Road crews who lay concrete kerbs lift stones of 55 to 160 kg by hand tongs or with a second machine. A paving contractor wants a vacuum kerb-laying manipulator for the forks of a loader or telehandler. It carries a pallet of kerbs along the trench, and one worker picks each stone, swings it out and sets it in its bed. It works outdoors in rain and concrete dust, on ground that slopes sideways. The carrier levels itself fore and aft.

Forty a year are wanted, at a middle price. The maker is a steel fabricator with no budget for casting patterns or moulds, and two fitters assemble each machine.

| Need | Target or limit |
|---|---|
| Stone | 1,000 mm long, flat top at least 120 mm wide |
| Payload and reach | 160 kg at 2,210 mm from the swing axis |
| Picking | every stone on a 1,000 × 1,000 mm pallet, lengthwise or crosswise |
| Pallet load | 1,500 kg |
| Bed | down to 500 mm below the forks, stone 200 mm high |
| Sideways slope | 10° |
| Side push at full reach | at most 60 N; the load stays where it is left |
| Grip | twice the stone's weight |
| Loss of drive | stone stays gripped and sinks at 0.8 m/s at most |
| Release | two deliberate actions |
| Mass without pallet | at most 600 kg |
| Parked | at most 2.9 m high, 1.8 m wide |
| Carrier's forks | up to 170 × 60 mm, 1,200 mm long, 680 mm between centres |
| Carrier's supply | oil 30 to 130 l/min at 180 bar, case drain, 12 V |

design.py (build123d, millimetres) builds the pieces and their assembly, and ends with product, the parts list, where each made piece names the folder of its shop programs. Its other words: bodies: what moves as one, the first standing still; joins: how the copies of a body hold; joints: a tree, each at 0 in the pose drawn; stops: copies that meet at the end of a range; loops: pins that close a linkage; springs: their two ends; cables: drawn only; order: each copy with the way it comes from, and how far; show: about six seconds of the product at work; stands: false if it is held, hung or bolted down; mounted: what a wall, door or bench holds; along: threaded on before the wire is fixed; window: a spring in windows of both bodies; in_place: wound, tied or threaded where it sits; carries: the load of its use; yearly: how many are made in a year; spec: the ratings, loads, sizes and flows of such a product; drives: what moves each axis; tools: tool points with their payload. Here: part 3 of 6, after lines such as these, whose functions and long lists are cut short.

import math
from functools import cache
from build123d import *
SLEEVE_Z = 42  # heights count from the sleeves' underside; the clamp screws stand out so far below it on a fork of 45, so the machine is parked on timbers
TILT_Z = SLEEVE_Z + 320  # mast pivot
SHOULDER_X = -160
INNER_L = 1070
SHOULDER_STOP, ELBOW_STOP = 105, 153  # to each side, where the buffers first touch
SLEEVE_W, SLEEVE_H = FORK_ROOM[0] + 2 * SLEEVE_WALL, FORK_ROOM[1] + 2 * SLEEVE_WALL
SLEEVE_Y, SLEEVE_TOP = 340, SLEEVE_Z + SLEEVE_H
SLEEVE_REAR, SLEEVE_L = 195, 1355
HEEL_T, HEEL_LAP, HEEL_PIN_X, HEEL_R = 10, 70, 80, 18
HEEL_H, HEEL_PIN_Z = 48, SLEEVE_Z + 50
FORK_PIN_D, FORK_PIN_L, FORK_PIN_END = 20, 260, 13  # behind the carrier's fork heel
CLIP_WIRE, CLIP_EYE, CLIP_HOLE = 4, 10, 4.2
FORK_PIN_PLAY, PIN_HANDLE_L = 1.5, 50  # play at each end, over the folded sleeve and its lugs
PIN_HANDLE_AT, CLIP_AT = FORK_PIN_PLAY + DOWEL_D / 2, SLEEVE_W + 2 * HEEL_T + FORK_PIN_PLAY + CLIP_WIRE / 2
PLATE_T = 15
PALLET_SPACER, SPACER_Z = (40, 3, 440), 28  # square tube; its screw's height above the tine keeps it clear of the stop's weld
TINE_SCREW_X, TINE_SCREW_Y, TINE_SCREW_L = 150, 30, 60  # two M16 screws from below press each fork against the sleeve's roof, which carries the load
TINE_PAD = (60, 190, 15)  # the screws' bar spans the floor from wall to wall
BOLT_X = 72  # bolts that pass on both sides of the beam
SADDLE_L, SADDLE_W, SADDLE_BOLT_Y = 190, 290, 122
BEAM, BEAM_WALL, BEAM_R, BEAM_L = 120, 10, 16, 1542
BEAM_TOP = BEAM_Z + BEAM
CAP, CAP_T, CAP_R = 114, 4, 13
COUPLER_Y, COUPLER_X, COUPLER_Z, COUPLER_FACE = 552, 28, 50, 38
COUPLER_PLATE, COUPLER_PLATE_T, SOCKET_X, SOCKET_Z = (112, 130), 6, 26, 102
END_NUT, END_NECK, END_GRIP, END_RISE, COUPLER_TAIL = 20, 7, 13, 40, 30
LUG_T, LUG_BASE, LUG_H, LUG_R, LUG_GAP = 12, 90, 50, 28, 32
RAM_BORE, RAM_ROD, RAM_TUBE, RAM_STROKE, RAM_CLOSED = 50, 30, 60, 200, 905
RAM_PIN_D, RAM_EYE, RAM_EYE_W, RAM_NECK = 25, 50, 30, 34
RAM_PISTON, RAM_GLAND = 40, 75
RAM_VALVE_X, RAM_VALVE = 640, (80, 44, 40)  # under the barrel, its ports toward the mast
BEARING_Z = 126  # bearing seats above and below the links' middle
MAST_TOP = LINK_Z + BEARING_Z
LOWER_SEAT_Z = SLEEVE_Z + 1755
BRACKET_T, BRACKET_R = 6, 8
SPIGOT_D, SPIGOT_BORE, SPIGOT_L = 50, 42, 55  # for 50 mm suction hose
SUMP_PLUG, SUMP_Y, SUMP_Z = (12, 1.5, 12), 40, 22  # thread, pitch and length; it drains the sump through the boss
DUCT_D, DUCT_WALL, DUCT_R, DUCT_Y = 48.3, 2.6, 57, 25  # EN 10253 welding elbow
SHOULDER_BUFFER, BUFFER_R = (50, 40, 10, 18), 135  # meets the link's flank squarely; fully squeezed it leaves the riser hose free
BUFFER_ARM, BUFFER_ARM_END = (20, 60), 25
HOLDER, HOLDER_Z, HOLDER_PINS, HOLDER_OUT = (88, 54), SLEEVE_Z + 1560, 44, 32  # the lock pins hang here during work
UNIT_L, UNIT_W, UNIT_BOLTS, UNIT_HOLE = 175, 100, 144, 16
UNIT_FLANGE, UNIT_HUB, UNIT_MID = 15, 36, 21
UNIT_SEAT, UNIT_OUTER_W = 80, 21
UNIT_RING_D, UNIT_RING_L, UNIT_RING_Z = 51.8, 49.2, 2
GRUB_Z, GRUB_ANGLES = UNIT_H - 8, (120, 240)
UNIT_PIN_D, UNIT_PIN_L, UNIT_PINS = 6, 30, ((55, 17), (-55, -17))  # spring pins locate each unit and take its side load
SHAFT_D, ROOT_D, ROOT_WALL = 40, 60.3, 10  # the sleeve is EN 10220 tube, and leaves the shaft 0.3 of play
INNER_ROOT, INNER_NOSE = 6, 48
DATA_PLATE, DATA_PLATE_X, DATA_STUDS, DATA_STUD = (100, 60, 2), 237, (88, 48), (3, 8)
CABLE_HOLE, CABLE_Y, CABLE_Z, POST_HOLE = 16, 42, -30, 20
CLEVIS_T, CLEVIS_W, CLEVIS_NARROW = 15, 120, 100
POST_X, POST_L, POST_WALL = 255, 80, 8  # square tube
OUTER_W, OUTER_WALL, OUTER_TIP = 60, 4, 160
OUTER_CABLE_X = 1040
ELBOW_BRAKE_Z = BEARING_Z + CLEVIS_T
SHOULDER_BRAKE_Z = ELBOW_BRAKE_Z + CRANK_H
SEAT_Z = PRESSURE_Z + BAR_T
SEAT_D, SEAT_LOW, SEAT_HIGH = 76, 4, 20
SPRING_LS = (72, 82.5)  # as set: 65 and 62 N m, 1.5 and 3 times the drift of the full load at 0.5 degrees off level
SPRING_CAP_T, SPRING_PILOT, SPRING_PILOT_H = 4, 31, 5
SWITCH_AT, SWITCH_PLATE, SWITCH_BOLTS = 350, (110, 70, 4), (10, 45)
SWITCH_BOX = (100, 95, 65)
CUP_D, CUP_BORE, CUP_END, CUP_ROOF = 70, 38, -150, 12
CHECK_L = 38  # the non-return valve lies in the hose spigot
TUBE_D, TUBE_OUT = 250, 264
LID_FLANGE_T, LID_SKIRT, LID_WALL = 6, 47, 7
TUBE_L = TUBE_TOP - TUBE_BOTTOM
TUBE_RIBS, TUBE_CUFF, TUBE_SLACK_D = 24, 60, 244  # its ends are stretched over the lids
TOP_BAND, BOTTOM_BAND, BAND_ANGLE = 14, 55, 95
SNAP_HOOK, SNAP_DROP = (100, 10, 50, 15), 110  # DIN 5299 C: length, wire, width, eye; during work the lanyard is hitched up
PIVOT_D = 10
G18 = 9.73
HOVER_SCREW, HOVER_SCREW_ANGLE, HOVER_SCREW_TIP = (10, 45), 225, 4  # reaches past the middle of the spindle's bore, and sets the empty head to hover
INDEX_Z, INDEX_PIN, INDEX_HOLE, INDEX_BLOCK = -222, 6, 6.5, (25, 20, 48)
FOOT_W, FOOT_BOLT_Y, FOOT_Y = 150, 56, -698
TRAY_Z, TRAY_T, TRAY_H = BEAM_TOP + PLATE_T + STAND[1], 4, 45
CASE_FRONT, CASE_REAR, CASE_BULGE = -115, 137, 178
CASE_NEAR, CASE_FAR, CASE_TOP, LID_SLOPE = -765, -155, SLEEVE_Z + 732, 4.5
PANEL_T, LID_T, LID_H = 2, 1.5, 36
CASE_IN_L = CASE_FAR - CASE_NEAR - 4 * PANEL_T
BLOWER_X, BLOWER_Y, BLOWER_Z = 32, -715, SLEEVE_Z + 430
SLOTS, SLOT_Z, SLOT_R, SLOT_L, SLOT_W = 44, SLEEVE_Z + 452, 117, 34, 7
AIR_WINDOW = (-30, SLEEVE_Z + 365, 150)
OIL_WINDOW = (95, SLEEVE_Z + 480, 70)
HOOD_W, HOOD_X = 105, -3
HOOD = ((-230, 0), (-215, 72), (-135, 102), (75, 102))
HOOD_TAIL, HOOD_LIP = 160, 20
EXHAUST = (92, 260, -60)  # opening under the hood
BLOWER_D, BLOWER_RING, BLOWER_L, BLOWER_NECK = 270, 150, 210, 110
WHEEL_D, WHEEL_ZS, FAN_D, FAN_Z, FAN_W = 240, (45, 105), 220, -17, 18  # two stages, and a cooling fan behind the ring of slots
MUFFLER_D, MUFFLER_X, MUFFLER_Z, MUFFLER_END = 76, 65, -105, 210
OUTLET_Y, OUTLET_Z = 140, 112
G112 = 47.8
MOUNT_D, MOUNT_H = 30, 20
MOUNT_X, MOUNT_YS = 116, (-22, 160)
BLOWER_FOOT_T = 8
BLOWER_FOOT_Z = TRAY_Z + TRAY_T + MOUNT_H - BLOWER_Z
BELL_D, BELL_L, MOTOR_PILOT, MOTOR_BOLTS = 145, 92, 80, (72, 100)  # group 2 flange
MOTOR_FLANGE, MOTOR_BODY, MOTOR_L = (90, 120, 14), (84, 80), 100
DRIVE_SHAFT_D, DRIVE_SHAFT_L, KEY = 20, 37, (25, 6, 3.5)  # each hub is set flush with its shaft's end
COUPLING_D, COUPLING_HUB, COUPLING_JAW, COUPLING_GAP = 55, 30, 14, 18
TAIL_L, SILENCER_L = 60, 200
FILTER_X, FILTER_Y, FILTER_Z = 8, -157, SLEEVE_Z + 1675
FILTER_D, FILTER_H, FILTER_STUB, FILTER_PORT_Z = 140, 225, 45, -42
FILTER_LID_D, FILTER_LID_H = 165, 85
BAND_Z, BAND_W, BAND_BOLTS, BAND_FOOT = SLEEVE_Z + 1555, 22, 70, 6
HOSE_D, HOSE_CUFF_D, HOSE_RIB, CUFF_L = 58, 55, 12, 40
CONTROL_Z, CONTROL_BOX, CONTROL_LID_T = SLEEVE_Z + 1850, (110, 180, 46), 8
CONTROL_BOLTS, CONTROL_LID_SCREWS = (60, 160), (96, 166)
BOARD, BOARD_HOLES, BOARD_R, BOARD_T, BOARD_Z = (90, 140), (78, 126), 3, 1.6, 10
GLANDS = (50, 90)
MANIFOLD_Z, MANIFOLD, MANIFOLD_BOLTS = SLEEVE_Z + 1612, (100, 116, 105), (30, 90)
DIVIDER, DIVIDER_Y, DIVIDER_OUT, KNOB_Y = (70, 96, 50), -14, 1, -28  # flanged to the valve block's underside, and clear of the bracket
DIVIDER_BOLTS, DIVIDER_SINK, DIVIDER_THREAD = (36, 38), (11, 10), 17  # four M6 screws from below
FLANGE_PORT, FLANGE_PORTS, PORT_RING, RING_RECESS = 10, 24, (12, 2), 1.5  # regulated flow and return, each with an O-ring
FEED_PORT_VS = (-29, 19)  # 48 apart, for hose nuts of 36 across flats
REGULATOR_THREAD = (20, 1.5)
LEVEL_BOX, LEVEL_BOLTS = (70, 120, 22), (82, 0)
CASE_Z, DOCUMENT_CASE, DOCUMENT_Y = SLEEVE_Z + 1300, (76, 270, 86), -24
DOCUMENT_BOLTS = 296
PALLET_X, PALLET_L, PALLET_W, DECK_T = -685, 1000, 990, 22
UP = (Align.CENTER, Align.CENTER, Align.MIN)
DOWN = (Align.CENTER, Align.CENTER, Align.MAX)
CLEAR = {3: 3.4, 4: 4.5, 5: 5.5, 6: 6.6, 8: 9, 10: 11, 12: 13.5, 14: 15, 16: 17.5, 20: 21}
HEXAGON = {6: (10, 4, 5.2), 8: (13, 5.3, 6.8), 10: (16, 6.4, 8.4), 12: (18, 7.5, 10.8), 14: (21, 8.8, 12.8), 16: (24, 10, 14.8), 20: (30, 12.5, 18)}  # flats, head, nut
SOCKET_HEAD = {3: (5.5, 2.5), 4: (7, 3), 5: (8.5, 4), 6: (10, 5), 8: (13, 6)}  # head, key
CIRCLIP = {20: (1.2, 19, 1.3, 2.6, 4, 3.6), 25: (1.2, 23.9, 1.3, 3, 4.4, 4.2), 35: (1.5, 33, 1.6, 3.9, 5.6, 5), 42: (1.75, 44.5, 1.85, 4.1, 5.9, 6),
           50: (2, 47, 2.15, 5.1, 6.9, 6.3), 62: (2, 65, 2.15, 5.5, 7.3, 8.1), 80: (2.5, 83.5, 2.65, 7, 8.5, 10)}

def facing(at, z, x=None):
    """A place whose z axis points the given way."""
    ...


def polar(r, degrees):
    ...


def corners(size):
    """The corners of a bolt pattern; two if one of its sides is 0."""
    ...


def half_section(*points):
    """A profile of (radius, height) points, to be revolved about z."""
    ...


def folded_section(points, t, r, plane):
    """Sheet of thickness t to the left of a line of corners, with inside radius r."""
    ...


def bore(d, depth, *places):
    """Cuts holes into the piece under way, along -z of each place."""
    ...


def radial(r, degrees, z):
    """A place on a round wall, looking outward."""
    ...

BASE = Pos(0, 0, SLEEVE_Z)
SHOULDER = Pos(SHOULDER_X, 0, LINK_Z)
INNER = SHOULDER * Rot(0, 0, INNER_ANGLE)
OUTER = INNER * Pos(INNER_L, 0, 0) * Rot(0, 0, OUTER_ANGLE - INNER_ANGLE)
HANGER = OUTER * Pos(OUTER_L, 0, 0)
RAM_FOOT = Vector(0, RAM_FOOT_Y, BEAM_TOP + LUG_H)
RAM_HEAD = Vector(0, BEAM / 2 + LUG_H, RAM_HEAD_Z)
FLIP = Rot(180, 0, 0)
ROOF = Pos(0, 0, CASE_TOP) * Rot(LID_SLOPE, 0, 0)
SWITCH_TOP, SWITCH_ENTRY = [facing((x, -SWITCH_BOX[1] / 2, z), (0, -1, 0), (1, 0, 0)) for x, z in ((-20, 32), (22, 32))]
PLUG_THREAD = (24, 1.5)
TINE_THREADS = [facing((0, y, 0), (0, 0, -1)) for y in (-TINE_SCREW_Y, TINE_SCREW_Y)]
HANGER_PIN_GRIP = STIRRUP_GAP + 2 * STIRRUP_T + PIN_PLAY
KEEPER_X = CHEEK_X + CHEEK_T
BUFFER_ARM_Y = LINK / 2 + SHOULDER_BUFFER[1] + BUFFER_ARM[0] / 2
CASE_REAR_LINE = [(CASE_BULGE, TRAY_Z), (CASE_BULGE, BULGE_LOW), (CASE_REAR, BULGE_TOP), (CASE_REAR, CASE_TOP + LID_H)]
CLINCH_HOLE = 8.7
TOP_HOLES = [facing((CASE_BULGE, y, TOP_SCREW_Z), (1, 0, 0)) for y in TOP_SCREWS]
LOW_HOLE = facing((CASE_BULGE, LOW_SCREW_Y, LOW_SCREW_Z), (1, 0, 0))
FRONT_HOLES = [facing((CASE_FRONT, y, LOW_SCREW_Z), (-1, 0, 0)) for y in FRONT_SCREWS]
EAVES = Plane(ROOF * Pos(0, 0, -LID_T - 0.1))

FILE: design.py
def make_shroud():
    """Near end, front side and far end in one sheet."""
    half = (CASE_FAR - CASE_NEAR) / 2
    with BuildPart() as shroud:
        extrude(folded_section([(CASE_BULGE, half), (CASE_FRONT, half), (CASE_FRONT, -half), (CASE_BULGE, -half)], PANEL_T, PANEL_T, Plane.XY.offset(TRAY_Z)), CASE_TOP, dir=(0, 0, 1))
        split(bisect_by=EAVES, keep=Keep.BOTTOM)
        with BuildSketch(Plane.XZ):
            Polygon(*CASE_REAR_LINE[1:], (CASE_BULGE, CASE_TOP + LID_H), align=None)
        extrude(amount=half, both=True, mode=Mode.SUBTRACT)
        with BuildSketch(Plane.XZ.offset(half)):
            with Locations((BLOWER_X, SLOT_Z)):
                with PolarLocations(SLOT_R, SLOTS):
                    SlotOverall(SLOT_L, SLOT_W)
        extrude(amount=-PANEL_T, mode=Mode.SUBTRACT)
        for x, z, d in (AIR_WINDOW, OIL_WINDOW):
            bore(d, PANEL_T, facing((x, half, z), (0, 1, 0)))
        bore(CLEAR[6], CASE_BULGE - CASE_FRONT, *[ROOF * hole for hole in TOP_HOLES], *FRONT_HOLES)
    return shroud.part


def make_rear_panel():
    with BuildPart() as panel:
        extrude(folded_section(CASE_REAR_LINE, PANEL_T, PANEL_T, Plane.XZ), CASE_IN_L / 2, both=True)
        split(bisect_by=EAVES, keep=Keep.BOTTOM)
        bore(CLEAR[6], CASE_BULGE, *[ROOF * hole for hole in TOP_HOLES], LOW_HOLE)
    return panel.part


def make_enclosure_lid():
    """Its top is at z = 0. The ends lie on the shroud, the flanges go inside it."""
    front, rear = CASE_FRONT + PANEL_T, CASE_REAR - PANEL_T
    with BuildPart() as lid:
        extrude(folded_section([(rear, -LID_H), (rear, 0), (front, 0), (front, -LID_H)], LID_T, LID_T, Plane.XZ), CASE_IN_L / 2 - 3, both=True)
        with BuildSketch():
            with Locations(((front + rear) / 2, 0)):
                Rectangle(rear - front - 6 * LID_T, CASE_FAR - CASE_NEAR + 3)
        extrude(amount=-LID_T)
        with BuildSketch():
            with Locations((HOOD_X, EXHAUST[2])):
                RectangleRounded(*EXHAUST[:2], 15)
        extrude(amount=-LID_T, mode=Mode.SUBTRACT)
        bore(CLINCH_HOLE, CASE_BULGE - CASE_FRONT, *TOP_HOLES)
    return lid.part


def make_hood_band():
    with BuildPart() as band:
        extrude(folded_section([*HOOD[:0:-1], (HOOD[0][0], LID_T), (HOOD[0][0] - HOOD_LIP, LID_T)], LID_T, LID_T, Plane.YZ), HOOD_W / 2 - LID_T, both=True)
    return band.part


def make_hood_cheek():
    with BuildPart() as cheek:
        with BuildSketch():
            Polygon((HOOD_TAIL, 0), *HOOD[::-1], align=None)
        extrude(amount=LID_T)
    return cheek.part


def make_bell_housing():
    """Centres the motor on the blower by their two pilots."""
    with BuildPart() as bell:
        Cylinder(BELL_D / 2, BELL_L, align=UP)
        Hole(MOTOR_PILOT / 2)
        chamfer(bell.edges().filter_by(GeomType.CIRCLE), 1)
        bore(CLEAR[8], BELL_L, *[(x, y, BELL_L) for x, y in corners(MOTOR_BOLTS)])
    return bell.part


# ================================================================ standard parts
@cache
def hexagon(flats, height):
    with BuildPart() as part:
        with BuildSketch():
            RegularPolygon(flats / 2, 6, major_radius=False)
        extrude(amount=height)
        revolve(half_section((flats / 2, height), (flats, height), (flats, 0.9 * height - 0.3 * flats)), Axis.Z, mode=Mode.SUBTRACT)
    return part.part


@cache
def make_bolt(d, length):
    with BuildPart() as bolt:
        add(hexagon(*HEXAGON[d][:2]))
        Cylinder(d / 2, length, align=DOWN)
    return bolt.part


@cache
def make_cap_screw(d, length):
    head, key = SOCKET_HEAD[d]
    with BuildPart() as screw:
        Cylinder(head / 2, d, align=UP)
        Cylinder(d / 2, length, align=DOWN)
        with BuildSketch(Plane.XY.offset(d)):
            RegularPolygon(key / 2, 6, major_radius=False)
        extrude(amount=-0.55 * d, mode=Mode.SUBTRACT)
    return screw.part


@cache
def make_nut(d):
    """Lock nut with a nylon ring."""
    flats, _, height = HEXAGON[d]
    with BuildPart() as nut:
        add(hexagon(flats, height))
        with Locations((0, 0, height)):
            Cone(0.47 * flats, 0.4 * flats, 0.3 * d, align=UP)
        Hole(d / 2)
    return nut.part


@cache
def make_ring(inside, outside, height):
    with BuildPart() as ring:
        Cylinder(outside / 2, height, align=UP)
        Hole(inside / 2)
    return ring.part


@cache
def make_dowel(d, length):
    with BuildPart() as dowel:
        Cylinder(d / 2, length, align=UP)
        chamfer(dowel.edges().filter_by(GeomType.CIRCLE), 0.6)
    return dowel.part


@cache
def make_grub_screw():
    with BuildPart() as screw:
        revolve(half_section((0, 0), (4, 0), (4, -5.4), (3.4, -6), (0, -6)), Axis.Z)
        with BuildSketch():
            RegularPolygon(2, 6, major_radius=False)
        extrude(amount=-2.3, mode=Mode.SUBTRACT)
    return screw.part


def make_hover_screw():
    d, length = HOVER_SCREW
    with BuildPart() as screw:
        revolve(half_section((0, 0), (d / 2, 0), (d / 2, 0.6 - length), (d / 2 - 0.6, -length), (0, -length)), Axis.Z)
        with BuildSketch():
            RegularPolygon(d / 4, 6, major_radius=False)
        extrude(amount=-0.6 * d, mode=Mode.SUBTRACT)
    return screw.part


@cache
def make_o_ring(inside, cord):
    with BuildPart() as ring:
        Torus((inside + cord) / 2, cord / 2)
    return ring.part


@cache
def make_snap_hook():
    """Its lanyard bears in the narrow end, at the origin; the gate is drawn shut."""
    length, wire, wide, eye = SNAP_HOOK
    small, big = (eye + wire) / 2, (wide - wire) / 2
    high = length - 1.5 * wire - big
    turn = 180 + 2 * math.degrees(math.atan2(big - small, high - eye / 2))
    with BuildPart() as hook:
        with BuildLine(Plane.XZ):
            top = CenterArc((small - big, high), big, 0, turn)
            end = CenterArc((0, eye / 2), small, turn, 360 - turn)
            Line(top @ 1, end @ 0)
        with BuildSketch(Plane((small, 0, high))):
            Circle(wire / 2)
        sweep()
        with Locations((small, 0, eye / 2)):
            Cylinder(wire / 2, high - eye / 2, align=UP)  # gate
    return hook.part


@cache
def make_shoulder_screw(d=PIVOT_D, length=10):
    """ISO 7379; the shoulder seats at z = 0."""
    thread, tail, neck, neck_l, head, head_h, key, socket = {8: (6, 11, 4.6, 2.6, 13, 5.5, 4, 3.3), 10: (8, 13, 6.2, 2.8, 16, 7, 5, 4.2)}[d]
    top = length + head_h
    with BuildPart() as screw:
        revolve(half_section((0, -tail), (thread / 2, -tail), (thread / 2, -neck_l), (neck / 2, -neck_l), (neck / 2, 0), (d / 2, 0), (d / 2, length), (head / 2, length), (head / 2, top), (0, top)), Axis.Z)
        with BuildSketch(Plane.XY.offset(top)):
            RegularPolygon(key / 2, 6, major_radius=False)
        extrude(amount=-socket, mode=Mode.SUBTRACT)
    return screw.part


@cache
def make_spring_pin():
    with BuildPart() as pin:
        add(make_dowel(UNIT_PIN_D, UNIT_PIN_L))
        Hole(UNIT_PIN_D / 2 - 1.2)
        Box(UNIT_PIN_D, 0.6, UNIT_PIN_L, align=(Align.MIN, Align.CENTER, Align.MIN), mode=Mode.SUBTRACT)
    return pin.part


@cache
def make_drive_stud():
    d, length = DATA_STUD
    with BuildPart() as stud_:
        Cylinder(d / 2, length, align=DOWN)
        Cylinder(0.87 * d, 0.6 * d, align=UP)
        fillet(stud_.edges().group_by(Axis.Z)[-1], 0.5 * d)
    return stud_.part


@cache
def make_clinch_nut():
    with BuildPart() as nut:
        revolve(half_section((3, -0.9), (CLINCH_HOLE / 2, -0.9), (CLINCH_HOLE / 2, 0), (5.5, 0), (5.5, 4), (3, 4)), Axis.Z)
    return nut.part


@cache
def make_circlip(d, inside=False):
    t, groove, _, width, lug, gap = CIRCLIP[d]
    r, way = groove / 2, -1 if inside else 1
    with BuildPart() as ring:
        with BuildSketch():
            Circle(r + lug * (not inside))
            Circle(r - lug * inside, mode=Mode.SUBTRACT)
            Rectangle(gap + 10, groove, align=(Align.CENTER, Align.MAX), mode=Mode.INTERSECT)  # lugs
        extrude(amount=t)
        revolve(half_section((r, 0), (r + way * 0.8 * width, 0), (r + way * 0.8 * width, t), (r, t)), Axis.Z)
        Box(gap, groove, t, align=(Align.CENTER, Align.MAX, Align.MIN), mode=Mode.SUBTRACT)
    return ring.part


def make_bearing_ring(bearing, outer, rows=(0.5,)):
    """Each row of balls is drawn with the outer ring, and runs in the inner ring's groove."""
    d, outside, width = bearing
    rim, ball = d + 0.3 * (outside - d), 0.14 * (outside - d)
    with BuildPart() as ring:
        add(make_ring(rim + 0.1, outside, width) if outer else make_ring(d, rim, width))
        chamfer(ring.edges().filter_by(GeomType.CIRCLE), 0.6)
        with Locations(*[(0, 0, row * width) for row in rows]):
            Torus((d + outside) / 4, ball if outer else ball + 0.03, mode=Mode.ADD if outer else Mode.SUBTRACT)
    return ring.part


def make_shaft_seal(d, outside, w):
    r, h = d / 2, (outside - d) / 2
    with BuildPart() as seal:
        revolve(half_section((r + h, 0), (r + h, w), (r + 0.72 * h, w), (r + 0.72 * h, 0.28 * w), (r + 0.36 * w, 0.28 * w), (r + 0.36 * w, 0.95 * w), (r + 0.23 * w, 0.95 * w), (r, 0.72 * w), (r + 0.22 * w, 0)), Axis.Z)
    return seal.part


@cache
def make_spring_clip():
    """The straight leg lies on y, in the pin's cross hole; the bow is sprung 0.2 against the pin."""
    r = (FORK_PIN_D + CLIP_WIRE) / 2 - 0.2
    with BuildPart() as clip:
        with BuildLine() as path:
            bow = CenterArc((0, 0), r, -45, 90)
            JernArc(bow @ 0, -(bow % 0), CLIP_WIRE, 75)
            neck = JernArc(bow @ 1, bow % 1, CLIP_WIRE, -90)
            rise = CLIP_EYE + polar(CLIP_EYE, 45)[0] - (neck @ 1).X
            flank = Line(neck @ 1, neck @ 1 + (rise, rise))
            eye = JernArc(flank @ 1, flank % 1, CLIP_EYE, 225)
            Line(eye @ 1, (0, -FORK_PIN_D))
        with BuildSketch(Plane.XZ.offset(FORK_PIN_D)):
            Circle(CLIP_WIRE / 2)
        sweep(path=path.wire())
    return clip.part


def make_grease_nipple():
    with BuildPart() as nipple_:
        add(hexagon(11, 3))
        revolve(half_section((0, -5.5), (5, -5.5), (5, 0), (2.4, 3), (2.4, 6), (3.25, 8), (2.2, 10.5), (0, 10.5)), Axis.Z)
    return nipple_.part


@cache
def make_buffer(d, height, thread, length):
    with BuildPart() as buffer:
        Cylinder(d / 2, height, align=UP)
        Cylinder(thread / 2, length, align=DOWN)
    return buffer.part


@cache
def make_rubber_mount():
    with BuildPart() as mount:
        Cylinder(MOUNT_D / 2, MOUNT_H, align=UP)
        Cylinder(4, 20, align=DOWN)
        bore(8, 10, (0, 0, MOUNT_H))
    return mount.part


@cache
def make_grommet():
    r = CABLE_HOLE / 2
    with BuildPart() as grommet:
        revolve(half_section((5.5, 2), (r + 2.5, 2), (r + 2.5, 0), (r, 0), (r, -CAP_T), (r + 1, -CAP_T), (r - 1, -CAP_T - 2.5), (5.5, -CAP_T - 2.5)), Axis.Z)
    return grommet.part


def make_window_grommet():
    r = OIL_WINDOW[2] / 2
    with BuildPart() as grommet:
        revolve(half_section((r - 3, 2), (r + 4, 2), (r + 4, 0), (r, 0), (r, -PANEL_T), (r + 1.2, -PANEL_T), (r - 1, -PANEL_T - 3), (r - 3, -PANEL_T - 3)), Axis.Z)
    return grommet.part


def make_grip(d, bore_d, length, closed=True):
    """The mouth is at z = 0; it is stretched by 3 % onto its bar."""
    with BuildPart() as grip:
        Cylinder(d / 2, length, align=UP)
        fillet(grip.edges().filter_by(GeomType.CIRCLE), 2.5)
        Cylinder(0.97 * bore_d / 2, length - 4 * closed, align=UP, mode=Mode.SUBTRACT)
    return grip.part


@cache
def make_band_clamp(d, width, wall=0.8):
    """A steel band with its screw housing on +x."""
    with BuildPart() as band:
        Cylinder(d / 2 + wall, width, align=UP)
        with Locations((d / 2, 0, width / 2)):
            Box(9, 22, min(width, 14) - 2, align=(Align.MIN, Align.CENTER, Align.CENTER))
        Hole(d / 2)
    return band.part


# ---------------------------------------------------------------- bearing unit
@cache
def make_unit_housing():
    with BuildPart() as housing:
        with BuildSketch():
            Circle(UNIT_W / 2)
            with GridLocations(UNIT_BOLTS, 0, 2, 1):
                Circle((UNIT_L - UNIT_BOLTS) / 2)
            make_hull()
        extrude(amount=UNIT_FLANGE)
        with Locations((0, 0, UNIT_FLANGE)):
            Cone(UNIT_W / 2 - 2, 0.46 * UNIT_W, UNIT_HUB - UNIT_FLANGE, align=UP)
        with Locations(radial(0, -50, UNIT_MID + 5)):  # grease nipple
            Cylinder(3.5, UNIT_W / 2 + 6, align=UP)
        Cylinder(0.43 * UNIT_W, 0.7 * UNIT_FLANGE, mode=Mode.SUBTRACT)
        revolve(half_section((0, 0), (UNIT_SEAT / 2 - 3, 0), (UNIT_SEAT / 2 - 3, UNIT_MID - UNIT_OUTER_W / 2), (UNIT_RING_D / 2 + 0.05, UNIT_MID - UNIT_OUTER_W / 2),
                             (UNIT_RING_D / 2 + 0.05, UNIT_MID + UNIT_OUTER_W / 2), (UNIT_SEAT / 2 - 3, UNIT_MID + UNIT_OUTER_W / 2), (UNIT_SEAT / 2 - 3, UNIT_HUB), (0, UNIT_HUB)), Axis.Z, mode=Mode.SUBTRACT)
        bore(UNIT_HOLE, UNIT_FLANGE, *[(x, 0, UNIT_FLANGE) for x, _ in corners((UNIT_BOLTS, 0))])
        bore(UNIT_PIN_D, UNIT_FLANGE, *[(u, v, UNIT_FLANGE) for u, v in UNIT_PINS])
    return housing.part


@cache
def make_unit_inner_ring():
    with BuildPart() as ring:
        with Locations((0, 0, UNIT_RING_Z)):
            Cylinder(UNIT_RING_D / 2, UNIT_RING_L, align=UP)
        Hole(SHAFT_D / 2)
        chamfer(ring.edges().filter_by(GeomType.CIRCLE), 0.6)
        bore(8, UNIT_RING_D / 2, *[radial(UNIT_RING_D / 2, a, GRUB_Z) for a in GRUB_ANGLES])
    return ring.part


# ---------------------------------------------------------------- tilt cylinder: the rear pin lies on y, the rod points to +x
RAM_FRONT = RAM_CLOSED - RAM_NECK - 12
RAM_BOTTOM = RAM_FRONT - RAM_GLAND - RAM_STROKE - RAM_PISTON


def ram_eye(x, way):
    with BuildPart() as eye:
        with BuildSketch(Plane.XZ):
            with Locations((x + way * RAM_NECK / 2, 0)):
                Rectangle(RAM_NECK + 2, 0.8 * RAM_EYE)
            with Locations((x, 0)):
                Circle(RAM_EYE / 2)
                Circle(RAM_PIN_D / 2 + 0.05, mode=Mode.SUBTRACT)
        extrude(amount=RAM_EYE_W / 2, both=True)
    return eye.part


def along_x(d, start, end, mode=Mode.ADD):
    with Locations(facing((start, 0, 0), (1, 0, 0))):
        Cylinder(d / 2, end - start, align=UP, mode=mode)


BARREL_PORTS = [facing((RAM_VALVE_X, v, 4 - RAM_TUBE / 2 - RAM_VALVE[2]), (0, 0, -1)) for v in (-11, 11)]


def make_cylinder_barrel():
    with BuildPart() as barrel:
        along_x(RAM_TUBE, RAM_NECK, RAM_FRONT)
        chamfer(barrel.edges().filter_by(GeomType.CIRCLE), 2)
        with Locations((RAM_VALVE_X, 0, 4 - RAM_TUBE / 2)):
            Box(*RAM_VALVE, align=DOWN)  # twin load-holding valve
        along_x(RAM_BORE, RAM_BOTTOM, RAM_FRONT - RAM_GLAND, Mode.SUBTRACT)
        along_x(RAM_ROD + 0.1, RAM_BOTTOM, RAM_FRONT, Mode.SUBTRACT)
        add(ram_eye(0, 1))
    return barrel.part


def make_cylinder_rod():
    with BuildPart() as rod:
        along_x(RAM_BORE - 0.1, RAM_BOTTOM, RAM_BOTTOM + RAM_PISTON)
        along_x(RAM_ROD, RAM_BOTTOM, RAM_CLOSED - RAM_NECK)
        add(ram_eye(RAM_CLOSED, -1))
    return rod.part


# ---------------------------------------------------------------- blower and its drive: z along the shaft, y up
BLOWER_FEET = [facing((x, BLOWER_FOOT_Z + BLOWER_FOOT_T, z), (0, 1, 0)) for x in (-MOUNT_X, MOUNT_X) for z in MOUNT_YS]
RELIEF_PORT = Pos(MUFFLER_X, MUFFLER_Z, BLOWER_RING + 24) * radial(MUFFLER_D / 2 + 12, 70, 0) * Rot(0, 0, 90)  # on the suction side
INLET_MOUTH = Pos(MUFFLER_X, MUFFLER_Z, MUFFLER_END)
OUTLET_MOUTH = facing((BLOWER_X - HOOD_X, OUTLET_Y, OUTLET_Z), (0, 1, 0))  # under the hood
G1 = 33.25


def make_blower_housing():
    r = BLOWER_D / 2
    with BuildPart() as blower:
        Cylinder(r - 8, BLOWER_RING, align=UP)
        fillet(blower.edges().filter_by(GeomType.CIRCLE), 24)
        with Locations((0, 0, BLOWER_RING / 2)):
            Cylinder(r, 16)  # joint flange
            with PolarLocations(r - 32, 16, 360 / 32):
                Box(54, 4, BLOWER_RING - 10)  # cooling fins
        Cylinder(BLOWER_NECK / 2, BLOWER_L, align=UP)
        with Locations((0, 0, BLOWER_L)):
            Cylinder(BELL_D / 2, 16, align=DOWN)
            Cylinder(MOTOR_PILOT / 2 - 0.03, 4, align=UP)
        with Locations(INLET_MOUTH):
            Cylinder(MUFFLER_D / 2, MUFFLER_END - BLOWER_RING / 2, align=DOWN)
        with Locations(OUTLET_MOUTH):
            Cylinder(32, 50, align=DOWN)
        with Locations((0, BLOWER_FOOT_Z, MOUNT_YS[0] - 15)):
            Box(2 * MOUNT_X + 30, BLOWER_FOOT_T, MOUNT_YS[1] - MOUNT_YS[0] + 30, align=(Align.CENTER, Align.MIN, Align.MIN))
        with Locations((0, BLOWER_FOOT_Z, BLOWER_RING / 2)):
            Box(2 * MUFFLER_X + 20, 18, MOUNT_YS[1] - BLOWER_RING / 2, align=(Align.CENTER, Align.MIN, Align.MIN))
        with Locations(RELIEF_PORT):
            Cylinder(24, 40, align=DOWN)
        with Locations((0, 0, 14)):
            Cylinder(WHEEL_D / 2 + 2, BLOWER_RING - 28, align=UP, mode=Mode.SUBTRACT)  # side channels
        Hole(DRIVE_SHAFT_D / 2 + 0.03)
        bore(G112, MUFFLER_END - BLOWER_RING + 30, INLET_MOUTH)
        bore(G112, 45, OUTLET_MOUTH)
        bore(G1, 45, RELIEF_PORT)
        bore(8, 16, *[(x, y, BLOWER_L) for x, y in corners(MOTOR_BOLTS)])
        bore(CLEAR[8], BLOWER_FOOT_T, *BLOWER_FEET)
    return blower.part


def key_place(z):
    return facing((0, DRIVE_SHAFT_D / 2 - KEY[2], z), (0, 1, 0), (0, 0, 1))


@cache
def make_key(under=0):
    """With under, it is the keyway: so much narrower, for a drive fit."""
    with BuildPart() as key:
        with BuildSketch():
            SlotOverall(KEY[0] - under, KEY[1] - under)
        extrude(amount=KEY[1])
    return key.part


KEY_AT = DRIVE_SHAFT_L - KEY[0] / 2 - 2


def make_impeller():
    with BuildPart() as impeller:
        with Locations(*[(0, 0, z) for z in WHEEL_ZS]):
            Cylinder(WHEEL_D / 2, 6)
            Cylinder(WHEEL_D / 4 + 20, 40)
            with PolarLocations(WHEEL_D / 2 - 22, 24):
                Box(42, 3, 40)
        with Locations((0, 0, FAN_Z)):
            Cylinder(FAN_D / 5, FAN_W)
            with PolarLocations(FAN_D / 3, 7):
                Box(FAN_D / 3 - 4, 2 * FAN_W, 2, rotation=(27, 0, 0))
            Cylinder(DRIVE_SHAFT_D / 2, BLOWER_L + DRIVE_SHAFT_L - FAN_Z, align=UP)
        add(key_place(BLOWER_L + KEY_AT) * make_key(0.03), mode=Mode.SUBTRACT)
    return impeller.part


def make_coupling_hub():
    """The shaft enters at z = 0; three jaws stand on the far face."""
    tip = COUPLING_HUB + (COUPLING_GAP + COUPLING_JAW) / 2
    with BuildPart() as hub:
        Cylinder(COUPLING_D / 2, COUPLING_HUB, align=UP)
        for angle in (0, 120, 240):
            revolve(Rot(0, 0, angle - 20) * half_section((14, COUPLING_HUB), (COUPLING_D / 2, COUPLING_HUB), (COUPLING_D / 2, tip), (14, tip)), Axis.Z, 40)
        Hole(DRIVE_SHAFT_D / 2 + 0.01)
        Box(KEY[1] + 0.02, DRIVE_SHAFT_D / 2 + 2.8, COUPLING_HUB, align=(Align.CENTER, Align.MIN, Align.MIN), mode=Mode.SUBTRACT)
        bore(8, COUPLING_D / 2, radial(COUPLING_D / 2, 270, COUPLING_HUB / 2))
    return hub.part


def make_coupling_spider():
    with BuildPart() as spider:
        Cylinder(13.5, COUPLING_JAW, align=UP)
        for angle in range(0, 360, 60):
            revolve(Rot(0, 0, angle + 20) * half_section((13, 0), (COUPLING_D / 2, 0), (COUPLING_D / 2, COUPLING_JAW), (13, COUPLING_JAW)), Axis.Z, 20)
        with Locations((0, 0, COUPLING_JAW / 2)):
            with PolarLocations(COUPLING_D / 2 - 5, 6, 30):
                Cylinder(2, COUPLING_GAP - 0.4)  # spacing pips
        Hole(DRIVE_SHAFT_D / 2 + 0.5)
    return spider.part


CASE_DRAIN = Pos(0, -28, MOTOR_L)


def make_gear_motor():
    """The flange seats at z = 0; both oil ports and the case drain are in the rear cover."""
    with BuildPart() as motor:
        with BuildSketch():
            RectangleRounded(*MOTOR_FLANGE[:2], 9)
        extrude(amount=MOTOR_FLANGE[2])
        with BuildSketch():
            RectangleRounded(*MOTOR_BODY, 18)
        extrude(amount=MOTOR_L)
        Cylinder(MOTOR_PILOT / 2 - 0.03, 4, align=DOWN)
        with Locations(*[(x, 0, MOTOR_L) for x in (-20, 20)]):
            add(hexagon(27, 20))
        with Locations(CASE_DRAIN):
            add(hexagon(17, PORT_L))
        bore(CLEAR[8], MOTOR_FLANGE[2], *[(x, y, MOTOR_FLANGE[2]) for x, y in corners(MOTOR_BOLTS)])
        bore(DRIVE_SHAFT_D + 0.06, MOTOR_L - 16, (0, 0, MOTOR_L - 20))
        bore(38.1, 20.1, (0, 0, MOTOR_L / 2 + 10.05))
    return motor.part


def make_motor_shaft():
    with BuildPart() as shaft:
        with Locations((0, 0, -DRIVE_SHAFT_L)):
            Cylinder(DRIVE_SHAFT_D / 2, DRIVE_SHAFT_L + MOTOR_L - 20.2, align=UP)
        with Locations((0, 0, MOTOR_L / 2)):
            Cylinder(19, 20)  # gear
        add(key_place(-KEY_AT) * make_key(0.03), mode=Mode.SUBTRACT)
    return shaft.part


def screwed_fitting(thread, flats, profile, passage):
    """A pipe fitting: 16 of male thread below z = 0, a hexagon, then its own (radius, height) profile."""
    with BuildPart() as fitting:
        add(hexagon(flats, 14))
        revolve(half_section((0, -16), (thread / 2, -16), (thread / 2, 10), *profile, (0, profile[-1][1])), Axis.Z)
        Hole(passage / 2)
    return fitting.part


def make_hose_tail():
    return screwed_fitting(G112, 55, [(SPIGOT_D / 2, 14), (SPIGOT_D / 2, TAIL_L)], 40)


def make_non_return_valve():
    """A cartridge that passes air out of the lift tube only; shut, it is pressed onto the spindle's shoulder."""
    with BuildPart() as valve:
        Cylinder(SPIGOT_BORE / 2, CHECK_L, align=UP)
        chamfer(valve.edges().filter_by(GeomType.CIRCLE), 0.5)
        Hole(CUP_BORE / 2 - 2)
    return valve.part


def make_silencer():
    return screwed_fitting(G112, 55, [(24, 20), (38, 28), (38, SILENCER_L - 8), (26, SILENCER_L)], 40)

def make_relief_valve():
    return screwed_fitting(G1, 41, [(20, 14), (20, 70), (10, 76), (10, 88)], 14)


@cache
def make_bulkhead_fitting(thread, flats, nose, length, passage):
    """Coupler or socket: the hexagon seats at z = 0, the thread passes through the plate."""
    with BuildPart() as fitting:
        add(hexagon(flats, 14))
        revolve(half_section((0, -COUPLER_TAIL), (thread / 2, -COUPLER_TAIL), (thread / 2, 10), (nose / 2, 14), (nose / 2, length - 3), (nose / 2 - 3, length), (0, length)), Axis.Z)
        Hole(passage / 2)
    return fitting.part


def hose_mouth(size):
    """Where the hose leaves a hose end."""
    _, _, bend, _, length = size
    return facing((bend + length, 0, END_NUT + END_NECK + bend), (1, 0, 0))


@cache
def make_hose_end(thread, size):
    """Swivel nut, a quarter bend of tube toward +x, and the ferrule. The nut's mouth is at z = 0."""
    flats, tube, bend, ferrule, length = size
    with BuildPart() as end:
        with BuildSketch(Plane.XY.offset(END_NUT + END_NECK)):
            Circle(tube / 2)
        revolve(axis=Axis((bend, 0, END_NUT + END_NECK), (0, 1, 0)), revolution_arc=90)
        add(hexagon(flats, END_NUT))
        Cylinder(tube / 2, END_NUT + END_NECK, align=UP)
        with Locations(hose_mouth(size)):
            Cylinder(ferrule / 2, length, align=DOWN)
        bore(thread, END_GRIP, FLIP)
    return end.part


@cache
def make_thin_nut(thread, flats, height):
    with BuildPart() as nut:
        add(hexagon(flats, height))
        Hole(thread / 2)
    return nut.part


# ---------------------------------------------------------------- air line
@cache
def make_welding_elbow():
    """Rises from z = 0 and turns to -y."""
    with BuildPart() as elbow:
        with BuildSketch():
            Circle(DUCT_D / 2)
            Circle(DUCT_D / 2 - DUCT_WALL, mode=Mode.SUBTRACT)
        revolve(axis=Axis((0, -DUCT_R, 0), (1, 0, 0)), revolution_arc=90)
    return elbow.part


DUCT_TOP = MAST_TOP + BRACKET_T + DUCT_R
RISER_BEND = DUCT_Y - DUCT_R - SPIGOT_L - FILTER_Y
RISER_FOOT = FILTER_Z + FILTER_STUB - CUFF_L
RISER_L = DUCT_TOP - RISER_BEND - RISER_FOOT


def make_riser_hose():
    """Ribbed hose from the filter, over the mast's head."""
    bend = Axis((0, RISER_BEND, RISER_L), (-1, 0, 0))
    rib = make_ring(SPIGOT_D + 2, HOSE_D, HOSE_RIB / 2)
    with BuildPart() as hose:
        add(make_ring(SPIGOT_D, HOSE_CUFF_D, RISER_L))
        revolve(hose.faces().sort_by(Axis.Z)[-1], bend, 90)
        extrude(hose.faces().filter_by(Plane.XZ)[0], CUFF_L)
        add([Pos(0, 0, z) * rib for z in range(CUFF_L, int(RISER_L - HOSE_RIB / 2), HOSE_RIB)])
        add([(Pos(0, 0, RISER_L - HOSE_RIB / 4) * rib).rotate(bend, a) for a in range(5, 90, 10)])
    return hose.part


def make_hose_clip():
    """Rubber-lined ring on an M8 stud; the stud's shoulder is at z = 0."""
    reach = -FILTER_Y - BEAM / 2
    with BuildPart() as clip:
        Cylinder(4, BEAM_WALL, align=DOWN)
        Cylinder(7, reach, align=UP)
        with Locations(facing((0, 0, reach), (0, 1, 0))):
            Cylinder(HOSE_D / 2 + 4, 26)
            Cylinder(HOSE_D / 2, 26, mode=Mode.SUBTRACT)
    return clip.part


def make_filter_housing():
    r = FILTER_D / 2
    with BuildPart() as housing:
        revolve(half_section((0, FILTER_STUB), (SPIGOT_D / 2, FILTER_STUB), (SPIGOT_D / 2, 0), (r - 10, 0), (r - 3, -8), (r - 3, -80), (r, -84), (r, -FILTER_H), (0, -FILTER_H)), Axis.Z)
        with Locations(radial(0, 180, FILTER_PORT_Z)):
            Cylinder(SPIGOT_D / 2, r + 30 + CUFF_L, align=UP)
            Cylinder(SPIGOT_D / 2 + 4, r + 25, align=UP)
            Cylinder(SPIGOT_BORE / 2, r + 30 + CUFF_L, align=UP, mode=Mode.SUBTRACT)
        with Locations((*polar(r - 22, -25), 0)):
            Cylinder(7, 22, align=UP)  # clogging indicator
        for z in (-88, -165):  # stiffening beads
            revolve(half_section((r - 1, z), (r + 2, z - 2), (r + 2, z - 8), (r - 1, z - 10)), Axis.Z)
        bore(FILTER_D - 14, FILTER_H - 8, (0, 0, -8))
        Hole(SPIGOT_BORE / 2)
    return housing.part


def make_filter_cartridge():
    with BuildPart() as cartridge:
        with Locations((0, 0, -8)):
            Cylinder(52, FILTER_H + FILTER_LID_H - 39, align=DOWN)
            Cylinder(30, FILTER_H + FILTER_LID_H - 47, align=DOWN, mode=Mode.SUBTRACT)
    return cartridge.part


DUST_OUTLET, DUST_OUTLET_L = facing((-12, -50, 24 - FILTER_LID_H), (0, -1, -1)), 22


def make_filter_lid():
    """The housing's rim lies at z = 0."""
    r, rim, low = FILTER_D / 2, FILTER_LID_D / 2, 10 - FILTER_LID_H
    with BuildPart() as lid:
        revolve(half_section((r, 10), (rim - 3, 10), (rim - 3, -14), (rim - 6, -18), (rim - 6, -50), (r - 8, low + 8), (r - 22, low), (0, low), (0, low + 19), (r - 7, low + 19), (r - 7, 0), (r, 0)), Axis.Z)
        with PolarLocations(rim - 3, 3, 30):
            with Locations((0, 0, -20)):
                Box(12, 20, 56)  # catches
        with Locations(DUST_OUTLET):
            Cylinder(14, DUST_OUTLET_L, align=UP)
    return lid.part


def make_dust_plug():
    return hexagon(19, 10)


def make_filter_band():
    """Band and foot; the foot seats at z = 0, the filter's axis lies along y."""
    reach = -FILTER_Y - BEAM / 2
    with BuildPart() as band:
        Box(40, BAND_BOLTS + 24, BAND_FOOT, align=UP)
        Box(40, BAND_W, reach, align=UP)
        with Locations(facing((0, 0, reach), (0, 1, 0))):
            Cylinder(FILTER_D / 2 + 1.5, BAND_W)
        with Locations(Pos(0, 0, reach) * Rot(0, -12, 0) * Pos(0, 0, FILTER_D / 2 + 6)):
            with GridLocations(44, 0, 2, 1):
                Box(12, BAND_W, 22)  # tension lugs
            Cylinder(3, 70, rotation=(0, 90, 0))
        with Locations(facing((0, 0, reach), (0, 1, 0))):
            Cylinder(FILTER_D / 2, BAND_W, mode=Mode.SUBTRACT)
        bore(CLEAR[6], BAND_FOOT, *[(u, v, BAND_FOOT) for u, v in corners((0, BAND_BOLTS))])
    return band.part


def make_lift_tube():
    """Wire-reinforced cloth under its cover, drawn together by the vacuum. Its cuff ends at z = 0."""
    r, out, top = TUBE_D / 2, TUBE_OUT / 2, TUBE_L - TUBE_CUFF
    pitch = (top - TOP_BAND - 5) / TUBE_RIBS
    ribs = [p for k in range(TUBE_RIBS) for p in ((out, k * pitch), (out - 1.5, (k + 0.5) * pitch))]
    with BuildPart() as tube:
        revolve(half_section((r, 0), *ribs, (out, top - TOP_BAND - 5), (out, top), (TUBE_SLACK_D / 2, top), (TUBE_SLACK_D / 2, top - LID_SKIRT), (r, top - LID_SKIRT - 5)), Axis.Z)
    return tube.part


def make_vacuum_gauge():
    with BuildPart() as gauge:
        Box(14, 14, 8, align=UP)
        revolve(half_section((0, -8), (G18 / 2, -8), (G18 / 2, 8), (18.5, 8), (18.5, 28), (19.5, 28), (19.5, 34), (17, 34), (17, 30), (0, 30)), Axis.Z)
    return gauge.part


def make_sump_plug():
    d, _, length = SUMP_PLUG
    with BuildPart() as plug:
        add(hexagon(13, 9))
        Cylinder(8.5, 3, align=UP)
        Cylinder(d / 2, length, align=DOWN)
    return plug.part


def make_index_body():
    with BuildPart() as body:
        add(hexagon(14, 7))
        Cylinder(6, INDEX_BLOCK[1], align=DOWN)
        Hole(INDEX_PIN / 2 + 0.03)
    return body.part


def make_index_plunger():
    tip = -INDEX_BLOCK[1] - INDEX_PIN
    with BuildPart() as plunger:
        revolve(half_section((0, tip), (INDEX_PIN / 2 - 0.5, tip), (INDEX_PIN / 2, tip + 0.5), (INDEX_PIN / 2, 7.3), (7.7, 7.3), (8, 14), (12.5, 22), (12, 27), (6, 31), (0, 31.3)), Axis.Z)
    return plunger.part


def make_duct_plug():
    with BuildPart() as plug:
        revolve(half_section((0, -12), (PLUG_THREAD[0] / 2, -12), (PLUG_THREAD[0] / 2, 0), (21, 0), (21, 8), (17, 14), (0, 14)), Axis.Z)
        with BuildSketch(Plane.XY.offset(14)):
            RegularPolygon(6, 6, major_radius=False)
        extrude(amount=-8, mode=Mode.SUBTRACT)
    return plug.part


# ---------------------------------------------------------------- valves and boxes; each seats on z = 0
PORT_L = 16
MOTOR_PORTS = [facing((33, -MANIFOLD[1] / 2, z), (0, -1, 0)) for z in (60, 90)]
RAM_PORTS = [facing((MANIFOLD[0] / 2, -35, z), (1, 0, 0)) for z in (42, 66)]
REGULATOR_PORT = facing((MANIFOLD[0] / 2, 22, 54), (1, 0, 0))
INLET_PORT, TANK_PORT = [facing((DIVIDER_Y + DIVIDER[0] / 2, v, DIVIDER[2] / 2), (1, 0, 0), (0, 0, 1)) for v in FEED_PORT_VS]
# the joint between block and divider, looking down: on the block, and on the divider
BLOCK_FLANGE = facing((DIVIDER_Y, -MANIFOLD[1] / 2, DIVIDER_OUT + DIVIDER[2] / 2), (0, -1, 0), (1, 0, 0))
DIVIDER_FLANGE = facing((DIVIDER_Y, DIVIDER[1] / 2, DIVIDER[2] / 2), (0, -1, 0), (1, 0, 0))
BLOCK_THREADS = [BLOCK_FLANGE * Pos(u, v, 0) for u, v in corners(DIVIDER_BOLTS)]
DIVIDER_FEET = [DIVIDER_FLANGE * Pos(u, v, DIVIDER[1]) for u, v in corners(DIVIDER_BOLTS)]
DIVIDER_OUTLETS = [DIVIDER_FLANGE * Pos(u, 0, 0) * FLIP for u, _ in corners((FLANGE_PORTS, 0))]


def make_valve_block():
    width, height, depth = MANIFOLD
    with BuildPart() as block:
        Box(*MANIFOLD, align=UP)
        chamfer(block.edges().filter_by(Axis.Z), 4)
        for v, z in ((28, 72), (-28, 72), (28, 24)):
            with Locations(facing((-width / 2, v, z), (-1, 0, 0))):
                Cylinder(21, 46, align=UP)  # coils: tilt left, tilt right, turbine
                Cylinder(9, 56, align=UP)
        with Locations(*MOTOR_PORTS):
            add(hexagon(24, PORT_L))
        with Locations(*RAM_PORTS):
            add(hexagon(19, PORT_L))
        bore(CLEAR[6], depth, *[(u, v, depth) for u, v in corners(MANIFOLD_BOLTS)])
        bore(11, depth - 44, *[(u, v, depth) for u, v in corners(MANIFOLD_BOLTS)])
        bore(5, 14, *[(u, v, depth) for u, v in corners(LEVEL_BOLTS)])
        bore(REGULATOR_THREAD[0], 26, REGULATOR_PORT)
        bore(6, DIVIDER_THREAD, *BLOCK_THREADS)  # M6
        bore(FLANGE_PORT, 20, *[BLOCK_FLANGE * Pos(u, 0, 0) for u, _ in corners((FLANGE_PORTS, 0))])
    return block.part


def make_tilt_regulator():
    """Meters the cylinder's oil and passes the rest on to the motor."""
    with BuildPart() as cartridge:
        add(hexagon(24, 12))
        Cylinder(REGULATOR_THREAD[0] / 2, 22, align=DOWN)
        Cylinder(8, 26, align=UP)
    return cartridge.part


def make_inclinometer():
    with BuildPart() as box:
        Box(*LEVEL_BOX, align=UP)
        fillet(box.edges().filter_by(Axis.Z), 6)
        Box(LEVEL_BOLTS[0] + 14, 24, 4, align=UP)
        bore(CLEAR[5], 4, *[(u, v, 4) for u, v in corners(LEVEL_BOLTS)])
    return box.part


def make_flow_divider():
    _, height, depth = DIVIDER
    with BuildPart() as divider:
        with Locations((DIVIDER_Y, 0)):
            Box(*DIVIDER, align=UP)
        chamfer(divider.edges().filter_by(Axis.Z), 3)
        with Locations(INLET_PORT, TANK_PORT):
            add(hexagon(32, PORT_L))
        with Locations((KNOB_Y, 0, depth)):
            Cylinder(7, 4, align=UP)
        bore(FLANGE_PORT, 20, *DIVIDER_OUTLETS)
        bore(PORT_RING[0] + 2 * PORT_RING[1], RING_RECESS, *DIVIDER_OUTLETS)
        bore(CLEAR[6], height, *DIVIDER_FEET)
        bore(*DIVIDER_SINK, *DIVIDER_FEET)
    return divider.part


def make_divider_knob():
    with BuildPart() as knob:
        with BuildSketch(Plane.XY.offset(DIVIDER[2] + 14)):
            with Locations((KNOB_Y, 0)):
                Circle(21)
                with PolarLocations(25, 6):
                    Circle(8, mode=Mode.SUBTRACT)
        extrude(amount=10)
        with Locations((KNOB_Y, 0, DIVIDER[2] + 4)):
            Cylinder(8, 10, align=UP)
    return knob.part


def make_control_box():
    width, height, depth = CONTROL_BOX
    with BuildPart() as box:
        with BuildSketch():
            RectangleRounded(width, height, 7)
        extrude(amount=depth)
        with BuildSketch(Plane.XY.offset(3)):
            RectangleRounded(width - 6, height - 6, 4)
            with GridLocations(*CONTROL_LID_SCREWS, 2, 2):
                Circle(6, mode=Mode.SUBTRACT)
        extrude(amount=depth, mode=Mode.SUBTRACT)
        with GridLocations(*BOARD_HOLES, 2, 2):
            Cylinder(3.5, BOARD_Z, align=UP)
        bore(3, 7, *[(u, v, BOARD_Z) for u, v in corners(BOARD_HOLES)])
        bore(4, 14, *[(u, v, depth) for u, v in corners(CONTROL_LID_SCREWS)])
        bore(CLEAR[5], 3, *[(u, v, 3) for u, v in corners(CONTROL_BOLTS)])
    return box.part


def make_control_lid():
    width, height, _ = CONTROL_BOX
    with BuildPart() as lid:
        with BuildSketch():
            RectangleRounded(width, height, 7)
        extrude(amount=CONTROL_LID_T)
        chamfer(lid.edges().group_by(Axis.Z)[-1], 2)
        bore(CLEAR[4], CONTROL_LID_T, *[(u, v, CONTROL_LID_T) for u, v in corners(CONTROL_LID_SCREWS)])
        bore(16, CONTROL_LID_T, *[(u, v, CONTROL_LID_T) for u, v in corners(GLANDS)])
    return lid.part


@cache
def make_cable_gland():
    with BuildPart() as gland:
        add(hexagon(19, 3.5))
        revolve(half_section((0, -8), (8, -8), (8, 0), (7.6, 3.5), (7.6, 5.5), (10.6, 5.5), (10.6, 19), (7.6, 25), (0, 25)), Axis.Z)
        Hole(4.5)
    return gland.part


def make_switch_box():
    with BuildPart() as box:
        Box(*SWITCH_BOX, align=UP)
        fillet(box.edges().filter_by(Axis.Z), 6)
        with BuildSketch(Plane.XY.offset(8)):
            RectangleRounded(SWITCH_BOX[0] - 6, SWITCH_BOX[1] - 6, 3)
        extrude(amount=SWITCH_BOX[2] - 11, mode=Mode.SUBTRACT)
        bore(22, 3, (0, 0, SWITCH_BOX[2]), SWITCH_TOP)
        bore(16, 3, SWITCH_ENTRY)
        bore(5, 8, *[(u, 0, 8) for u, _ in corners((SWITCH_BOLTS[1], 0))])
    return box.part


def make_stop_button():
    with BuildPart() as button:
        revolve(half_section((0, -40), (11, -40), (11, 0), (14.7, 0), (14.7, 11), (9, 11), (9, 22), (20, 24), (20, 32), (12, 38), (0, 39)), Axis.Z)
    return button.part


def make_turbine_switch():
    with BuildPart() as switch:
        revolve(half_section((0, -22), (11, -22), (11, 0), (17, 0), (17, 8), (0, 8)), Axis.Z)
        Box(30, 8, 18, align=UP)
    return switch.part


def make_document_case():
    width, height, depth = DOCUMENT_CASE
    with BuildPart() as case:
        Box(*DOCUMENT_CASE, align=UP)
        chamfer(case.edges().group_by(Axis.Z)[-1].filter_by(Axis.X), 22)
        fillet(case.edges().filter_by(Axis.X, reverse=True).filter_by_position(Axis.Z, 1, depth), 8)
        with Locations((0, 0, 3)):
            Box(width - 14, height - 50, depth - 8, align=UP, mode=Mode.SUBTRACT)
        with Locations((0, 0, 24)):
            Box(width + 4, height + 4, 6)  # joint of lid and body
            Box(width - 14, height - 50, 6, mode=Mode.SUBTRACT)
        with BuildSketch():
            SlotCenterToCenter(DOCUMENT_BOLTS, 22, rotation=90)
        extrude(amount=3)
        bore(CLEAR[6], 3, *[(u, v, 3) for u, v in corners((0, DOCUMENT_BOLTS))])
    return case.part


# ---------------------------------------------------------------- the load
@cache
def make_kerb(size, batter=0):
    length, width, height = size
    with BuildPart() as kerb:
        with BuildSketch(Plane.YZ):
            Polygon((-width / 2, 0), (width / 2, 0), (width / 2, height), (batter - width / 2, height), (-width / 2, height / 2), align=None)
        extrude(amount=length / 2, both=True)
    return kerb.part


def make_pallet():
    with BuildPart() as pallet:
        with GridLocations(0, PALLET_W / 2 - 22, 1, 3):
            Box(PALLET_L, 44, SLEEVE_H, align=UP)
        with Locations((0, 0, SLEEVE_H)):
            with GridLocations((PALLET_L - 85) / 6, 0, 7, 1):
                Box(85, PALLET_W + 30, DECK_T, align=UP)
    return pallet.part


# ================================================================ where the copies go
X, Y, Z = Vector(1, 0, 0), Vector(0, 1, 0), Vector(0, 0, 1)
SIDES = (-1, 1)
TINE_YS = (-SLEEVE_Y, SLEEVE_Y)
LUG_FACE = SLEEVE_W / 2 + HEEL_T
FORK_PINS = [facing((SLEEVE_REAR + HEEL_PIN_X, s * (SLEEVE_Y - LUG_FACE), HEEL_PIN_Z), -s * Y, X) for s in SIDES]
LOCK_PINS = [facing((s * HOLDER_PINS / 2, BEAM / 2 + HOLDER_OUT, HOLDER_Z - FORK_PIN_PLAY), Z, Y) for s in SIDES]
PIN_CLIPS = [facing((place * Pos(0, 0, -CLIP_AT)).position, *axes) for places, axes in ((FORK_PINS, (Y, Z)), (LOCK_PINS, (Z, X))) for place in places]
TINE_PADS = [BASE * Pos(TINE_SCREW_X, y, -TINE_PAD[2]) for y in TINE_YS]
TINE_SCREWS = [pad * place for pad in TINE_PADS for place in TINE_THREADS]
TINE_SCREW_OUT = SLEEVE_Z - TINE_PAD[2] - HEXAGON[16][1]
SPACER_SEATS = [facing((PALLET_X + PALLET_L / 2 + PLATE_T + PALLET_SPACER[0], y, SLEEVE_TOP + SPACER_Z), X, Y) for y in TINE_YS]
CLAMP_BOLTS = [(x, y + v) for y in TINE_YS for x, v in corners((2 * BOLT_X, 2 * SADDLE_BOLT_Y))]
FOOT_BOLTS = [(x, FOOT_Y + v) for x, v in corners((2 * BOLT_X, 2 * FOOT_BOLT_Y))]
COUPLER_WALL = facing((COUPLER_FACE, COUPLER_Y, BEAM_TOP), X, Y)
COUPLERS = [COUPLER_WALL * Pos(s * COUPLER_X, COUPLER_Z, COUPLER_PLATE_T) for s in SIDES]
SUPPLY_SOCKET, DRAIN_COUPLER = [COUPLER_WALL * Pos(s * SOCKET_X, SOCKET_Z, COUPLER_PLATE_T) for s in SIDES]
HOSE_ENDS = [place * facing((0, 0, END_GRIP - COUPLER_TAIL), -Z, (*polar(1, 180 - END_RISE), 0)) for place in (*COUPLERS, DRAIN_COUPLER)]
BEHIND_PLATE = Pos(0, 0, -COUPLER_PLATE_T) * FLIP
KEEPER_PLACE = facing((KEEPER_X, 0, TILT_Z), X, Y)
RAM_PINS = [facing(p + X * (LUG_GAP / 2 + LUG_T), X) for p in (RAM_FOOT, RAM_HEAD)]
HANGER_PIN = HANGER * facing((0, HANGER_PIN_GRIP / 2, 0), Y)

# bearing units: shoulder below and above, elbow below and above, each with its plate's thickness
UNITS = [(Pos(SHOULDER_X, 0, LOWER_SEAT_Z), BRACKET_T), (SHOULDER * Pos(0, 0, BEARING_Z) * FLIP, BRACKET_T),
         (OUTER * Pos(0, 0, -BEARING_Z), CLEVIS_T), (OUTER * Pos(0, 0, BEARING_Z) * FLIP, CLEVIS_T)]
UNIT_EARS = [(unit * Pos(s * UNIT_BOLTS / 2, 0, 0), t) for unit, t in UNITS for s in SIDES]
UNIT_PIN_PLACES = [unit * Pos(u, v, UNIT_FLANGE) * FLIP for unit, _ in UNITS for u, v in UNIT_PINS]
BUFFER_ARMS = [SHOULDER * turn * Pos(BUFFER_R, BUFFER_ARM_Y, 0) for turn in (Rot(0, 0, 180 + SHOULDER_STOP), Rot(0, 0, 180 - SHOULDER_STOP) * FLIP)]
SHOULDER_BUFFERS = [arm * facing((0, -BUFFER_ARM[0] / 2, 0), -Y) for arm in BUFFER_ARMS]
BRAKES = [SHOULDER * Pos(0, 0, SHOULDER_BRAKE_Z), OUTER * Pos(0, 0, ELBOW_BRAKE_Z)]
SPRING_FEET = [brake * Pos(0, 0, SEAT_Z + h) for brake, h in zip(BRAKES, (SEAT_LOW, SEAT_HIGH))]
SPRING_HEADS = [foot * Pos(0, 0, length + SPRING_CAP_T) for foot, length in zip(SPRING_FEET, SPRING_LS)]
ROOT_CAPS = [INNER * facing((INNER_ROOT, 0, 0), -X, s * Y) for s in SIDES]
NOSE_CAP = INNER * facing((INNER_L + INNER_NOSE, 0, 0), X, Y)
GROMMETS = [ROOT_CAPS[1] * Pos(CABLE_Y, 0, CAP_T), NOSE_CAP * Pos(CABLE_Y, CABLE_Z, CAP_T), OUTER * facing((OUTER_CABLE_X, -OUTER_W / 2, 0), -Y)]
POST = OUTER * Pos(POST_X, 0, 0)
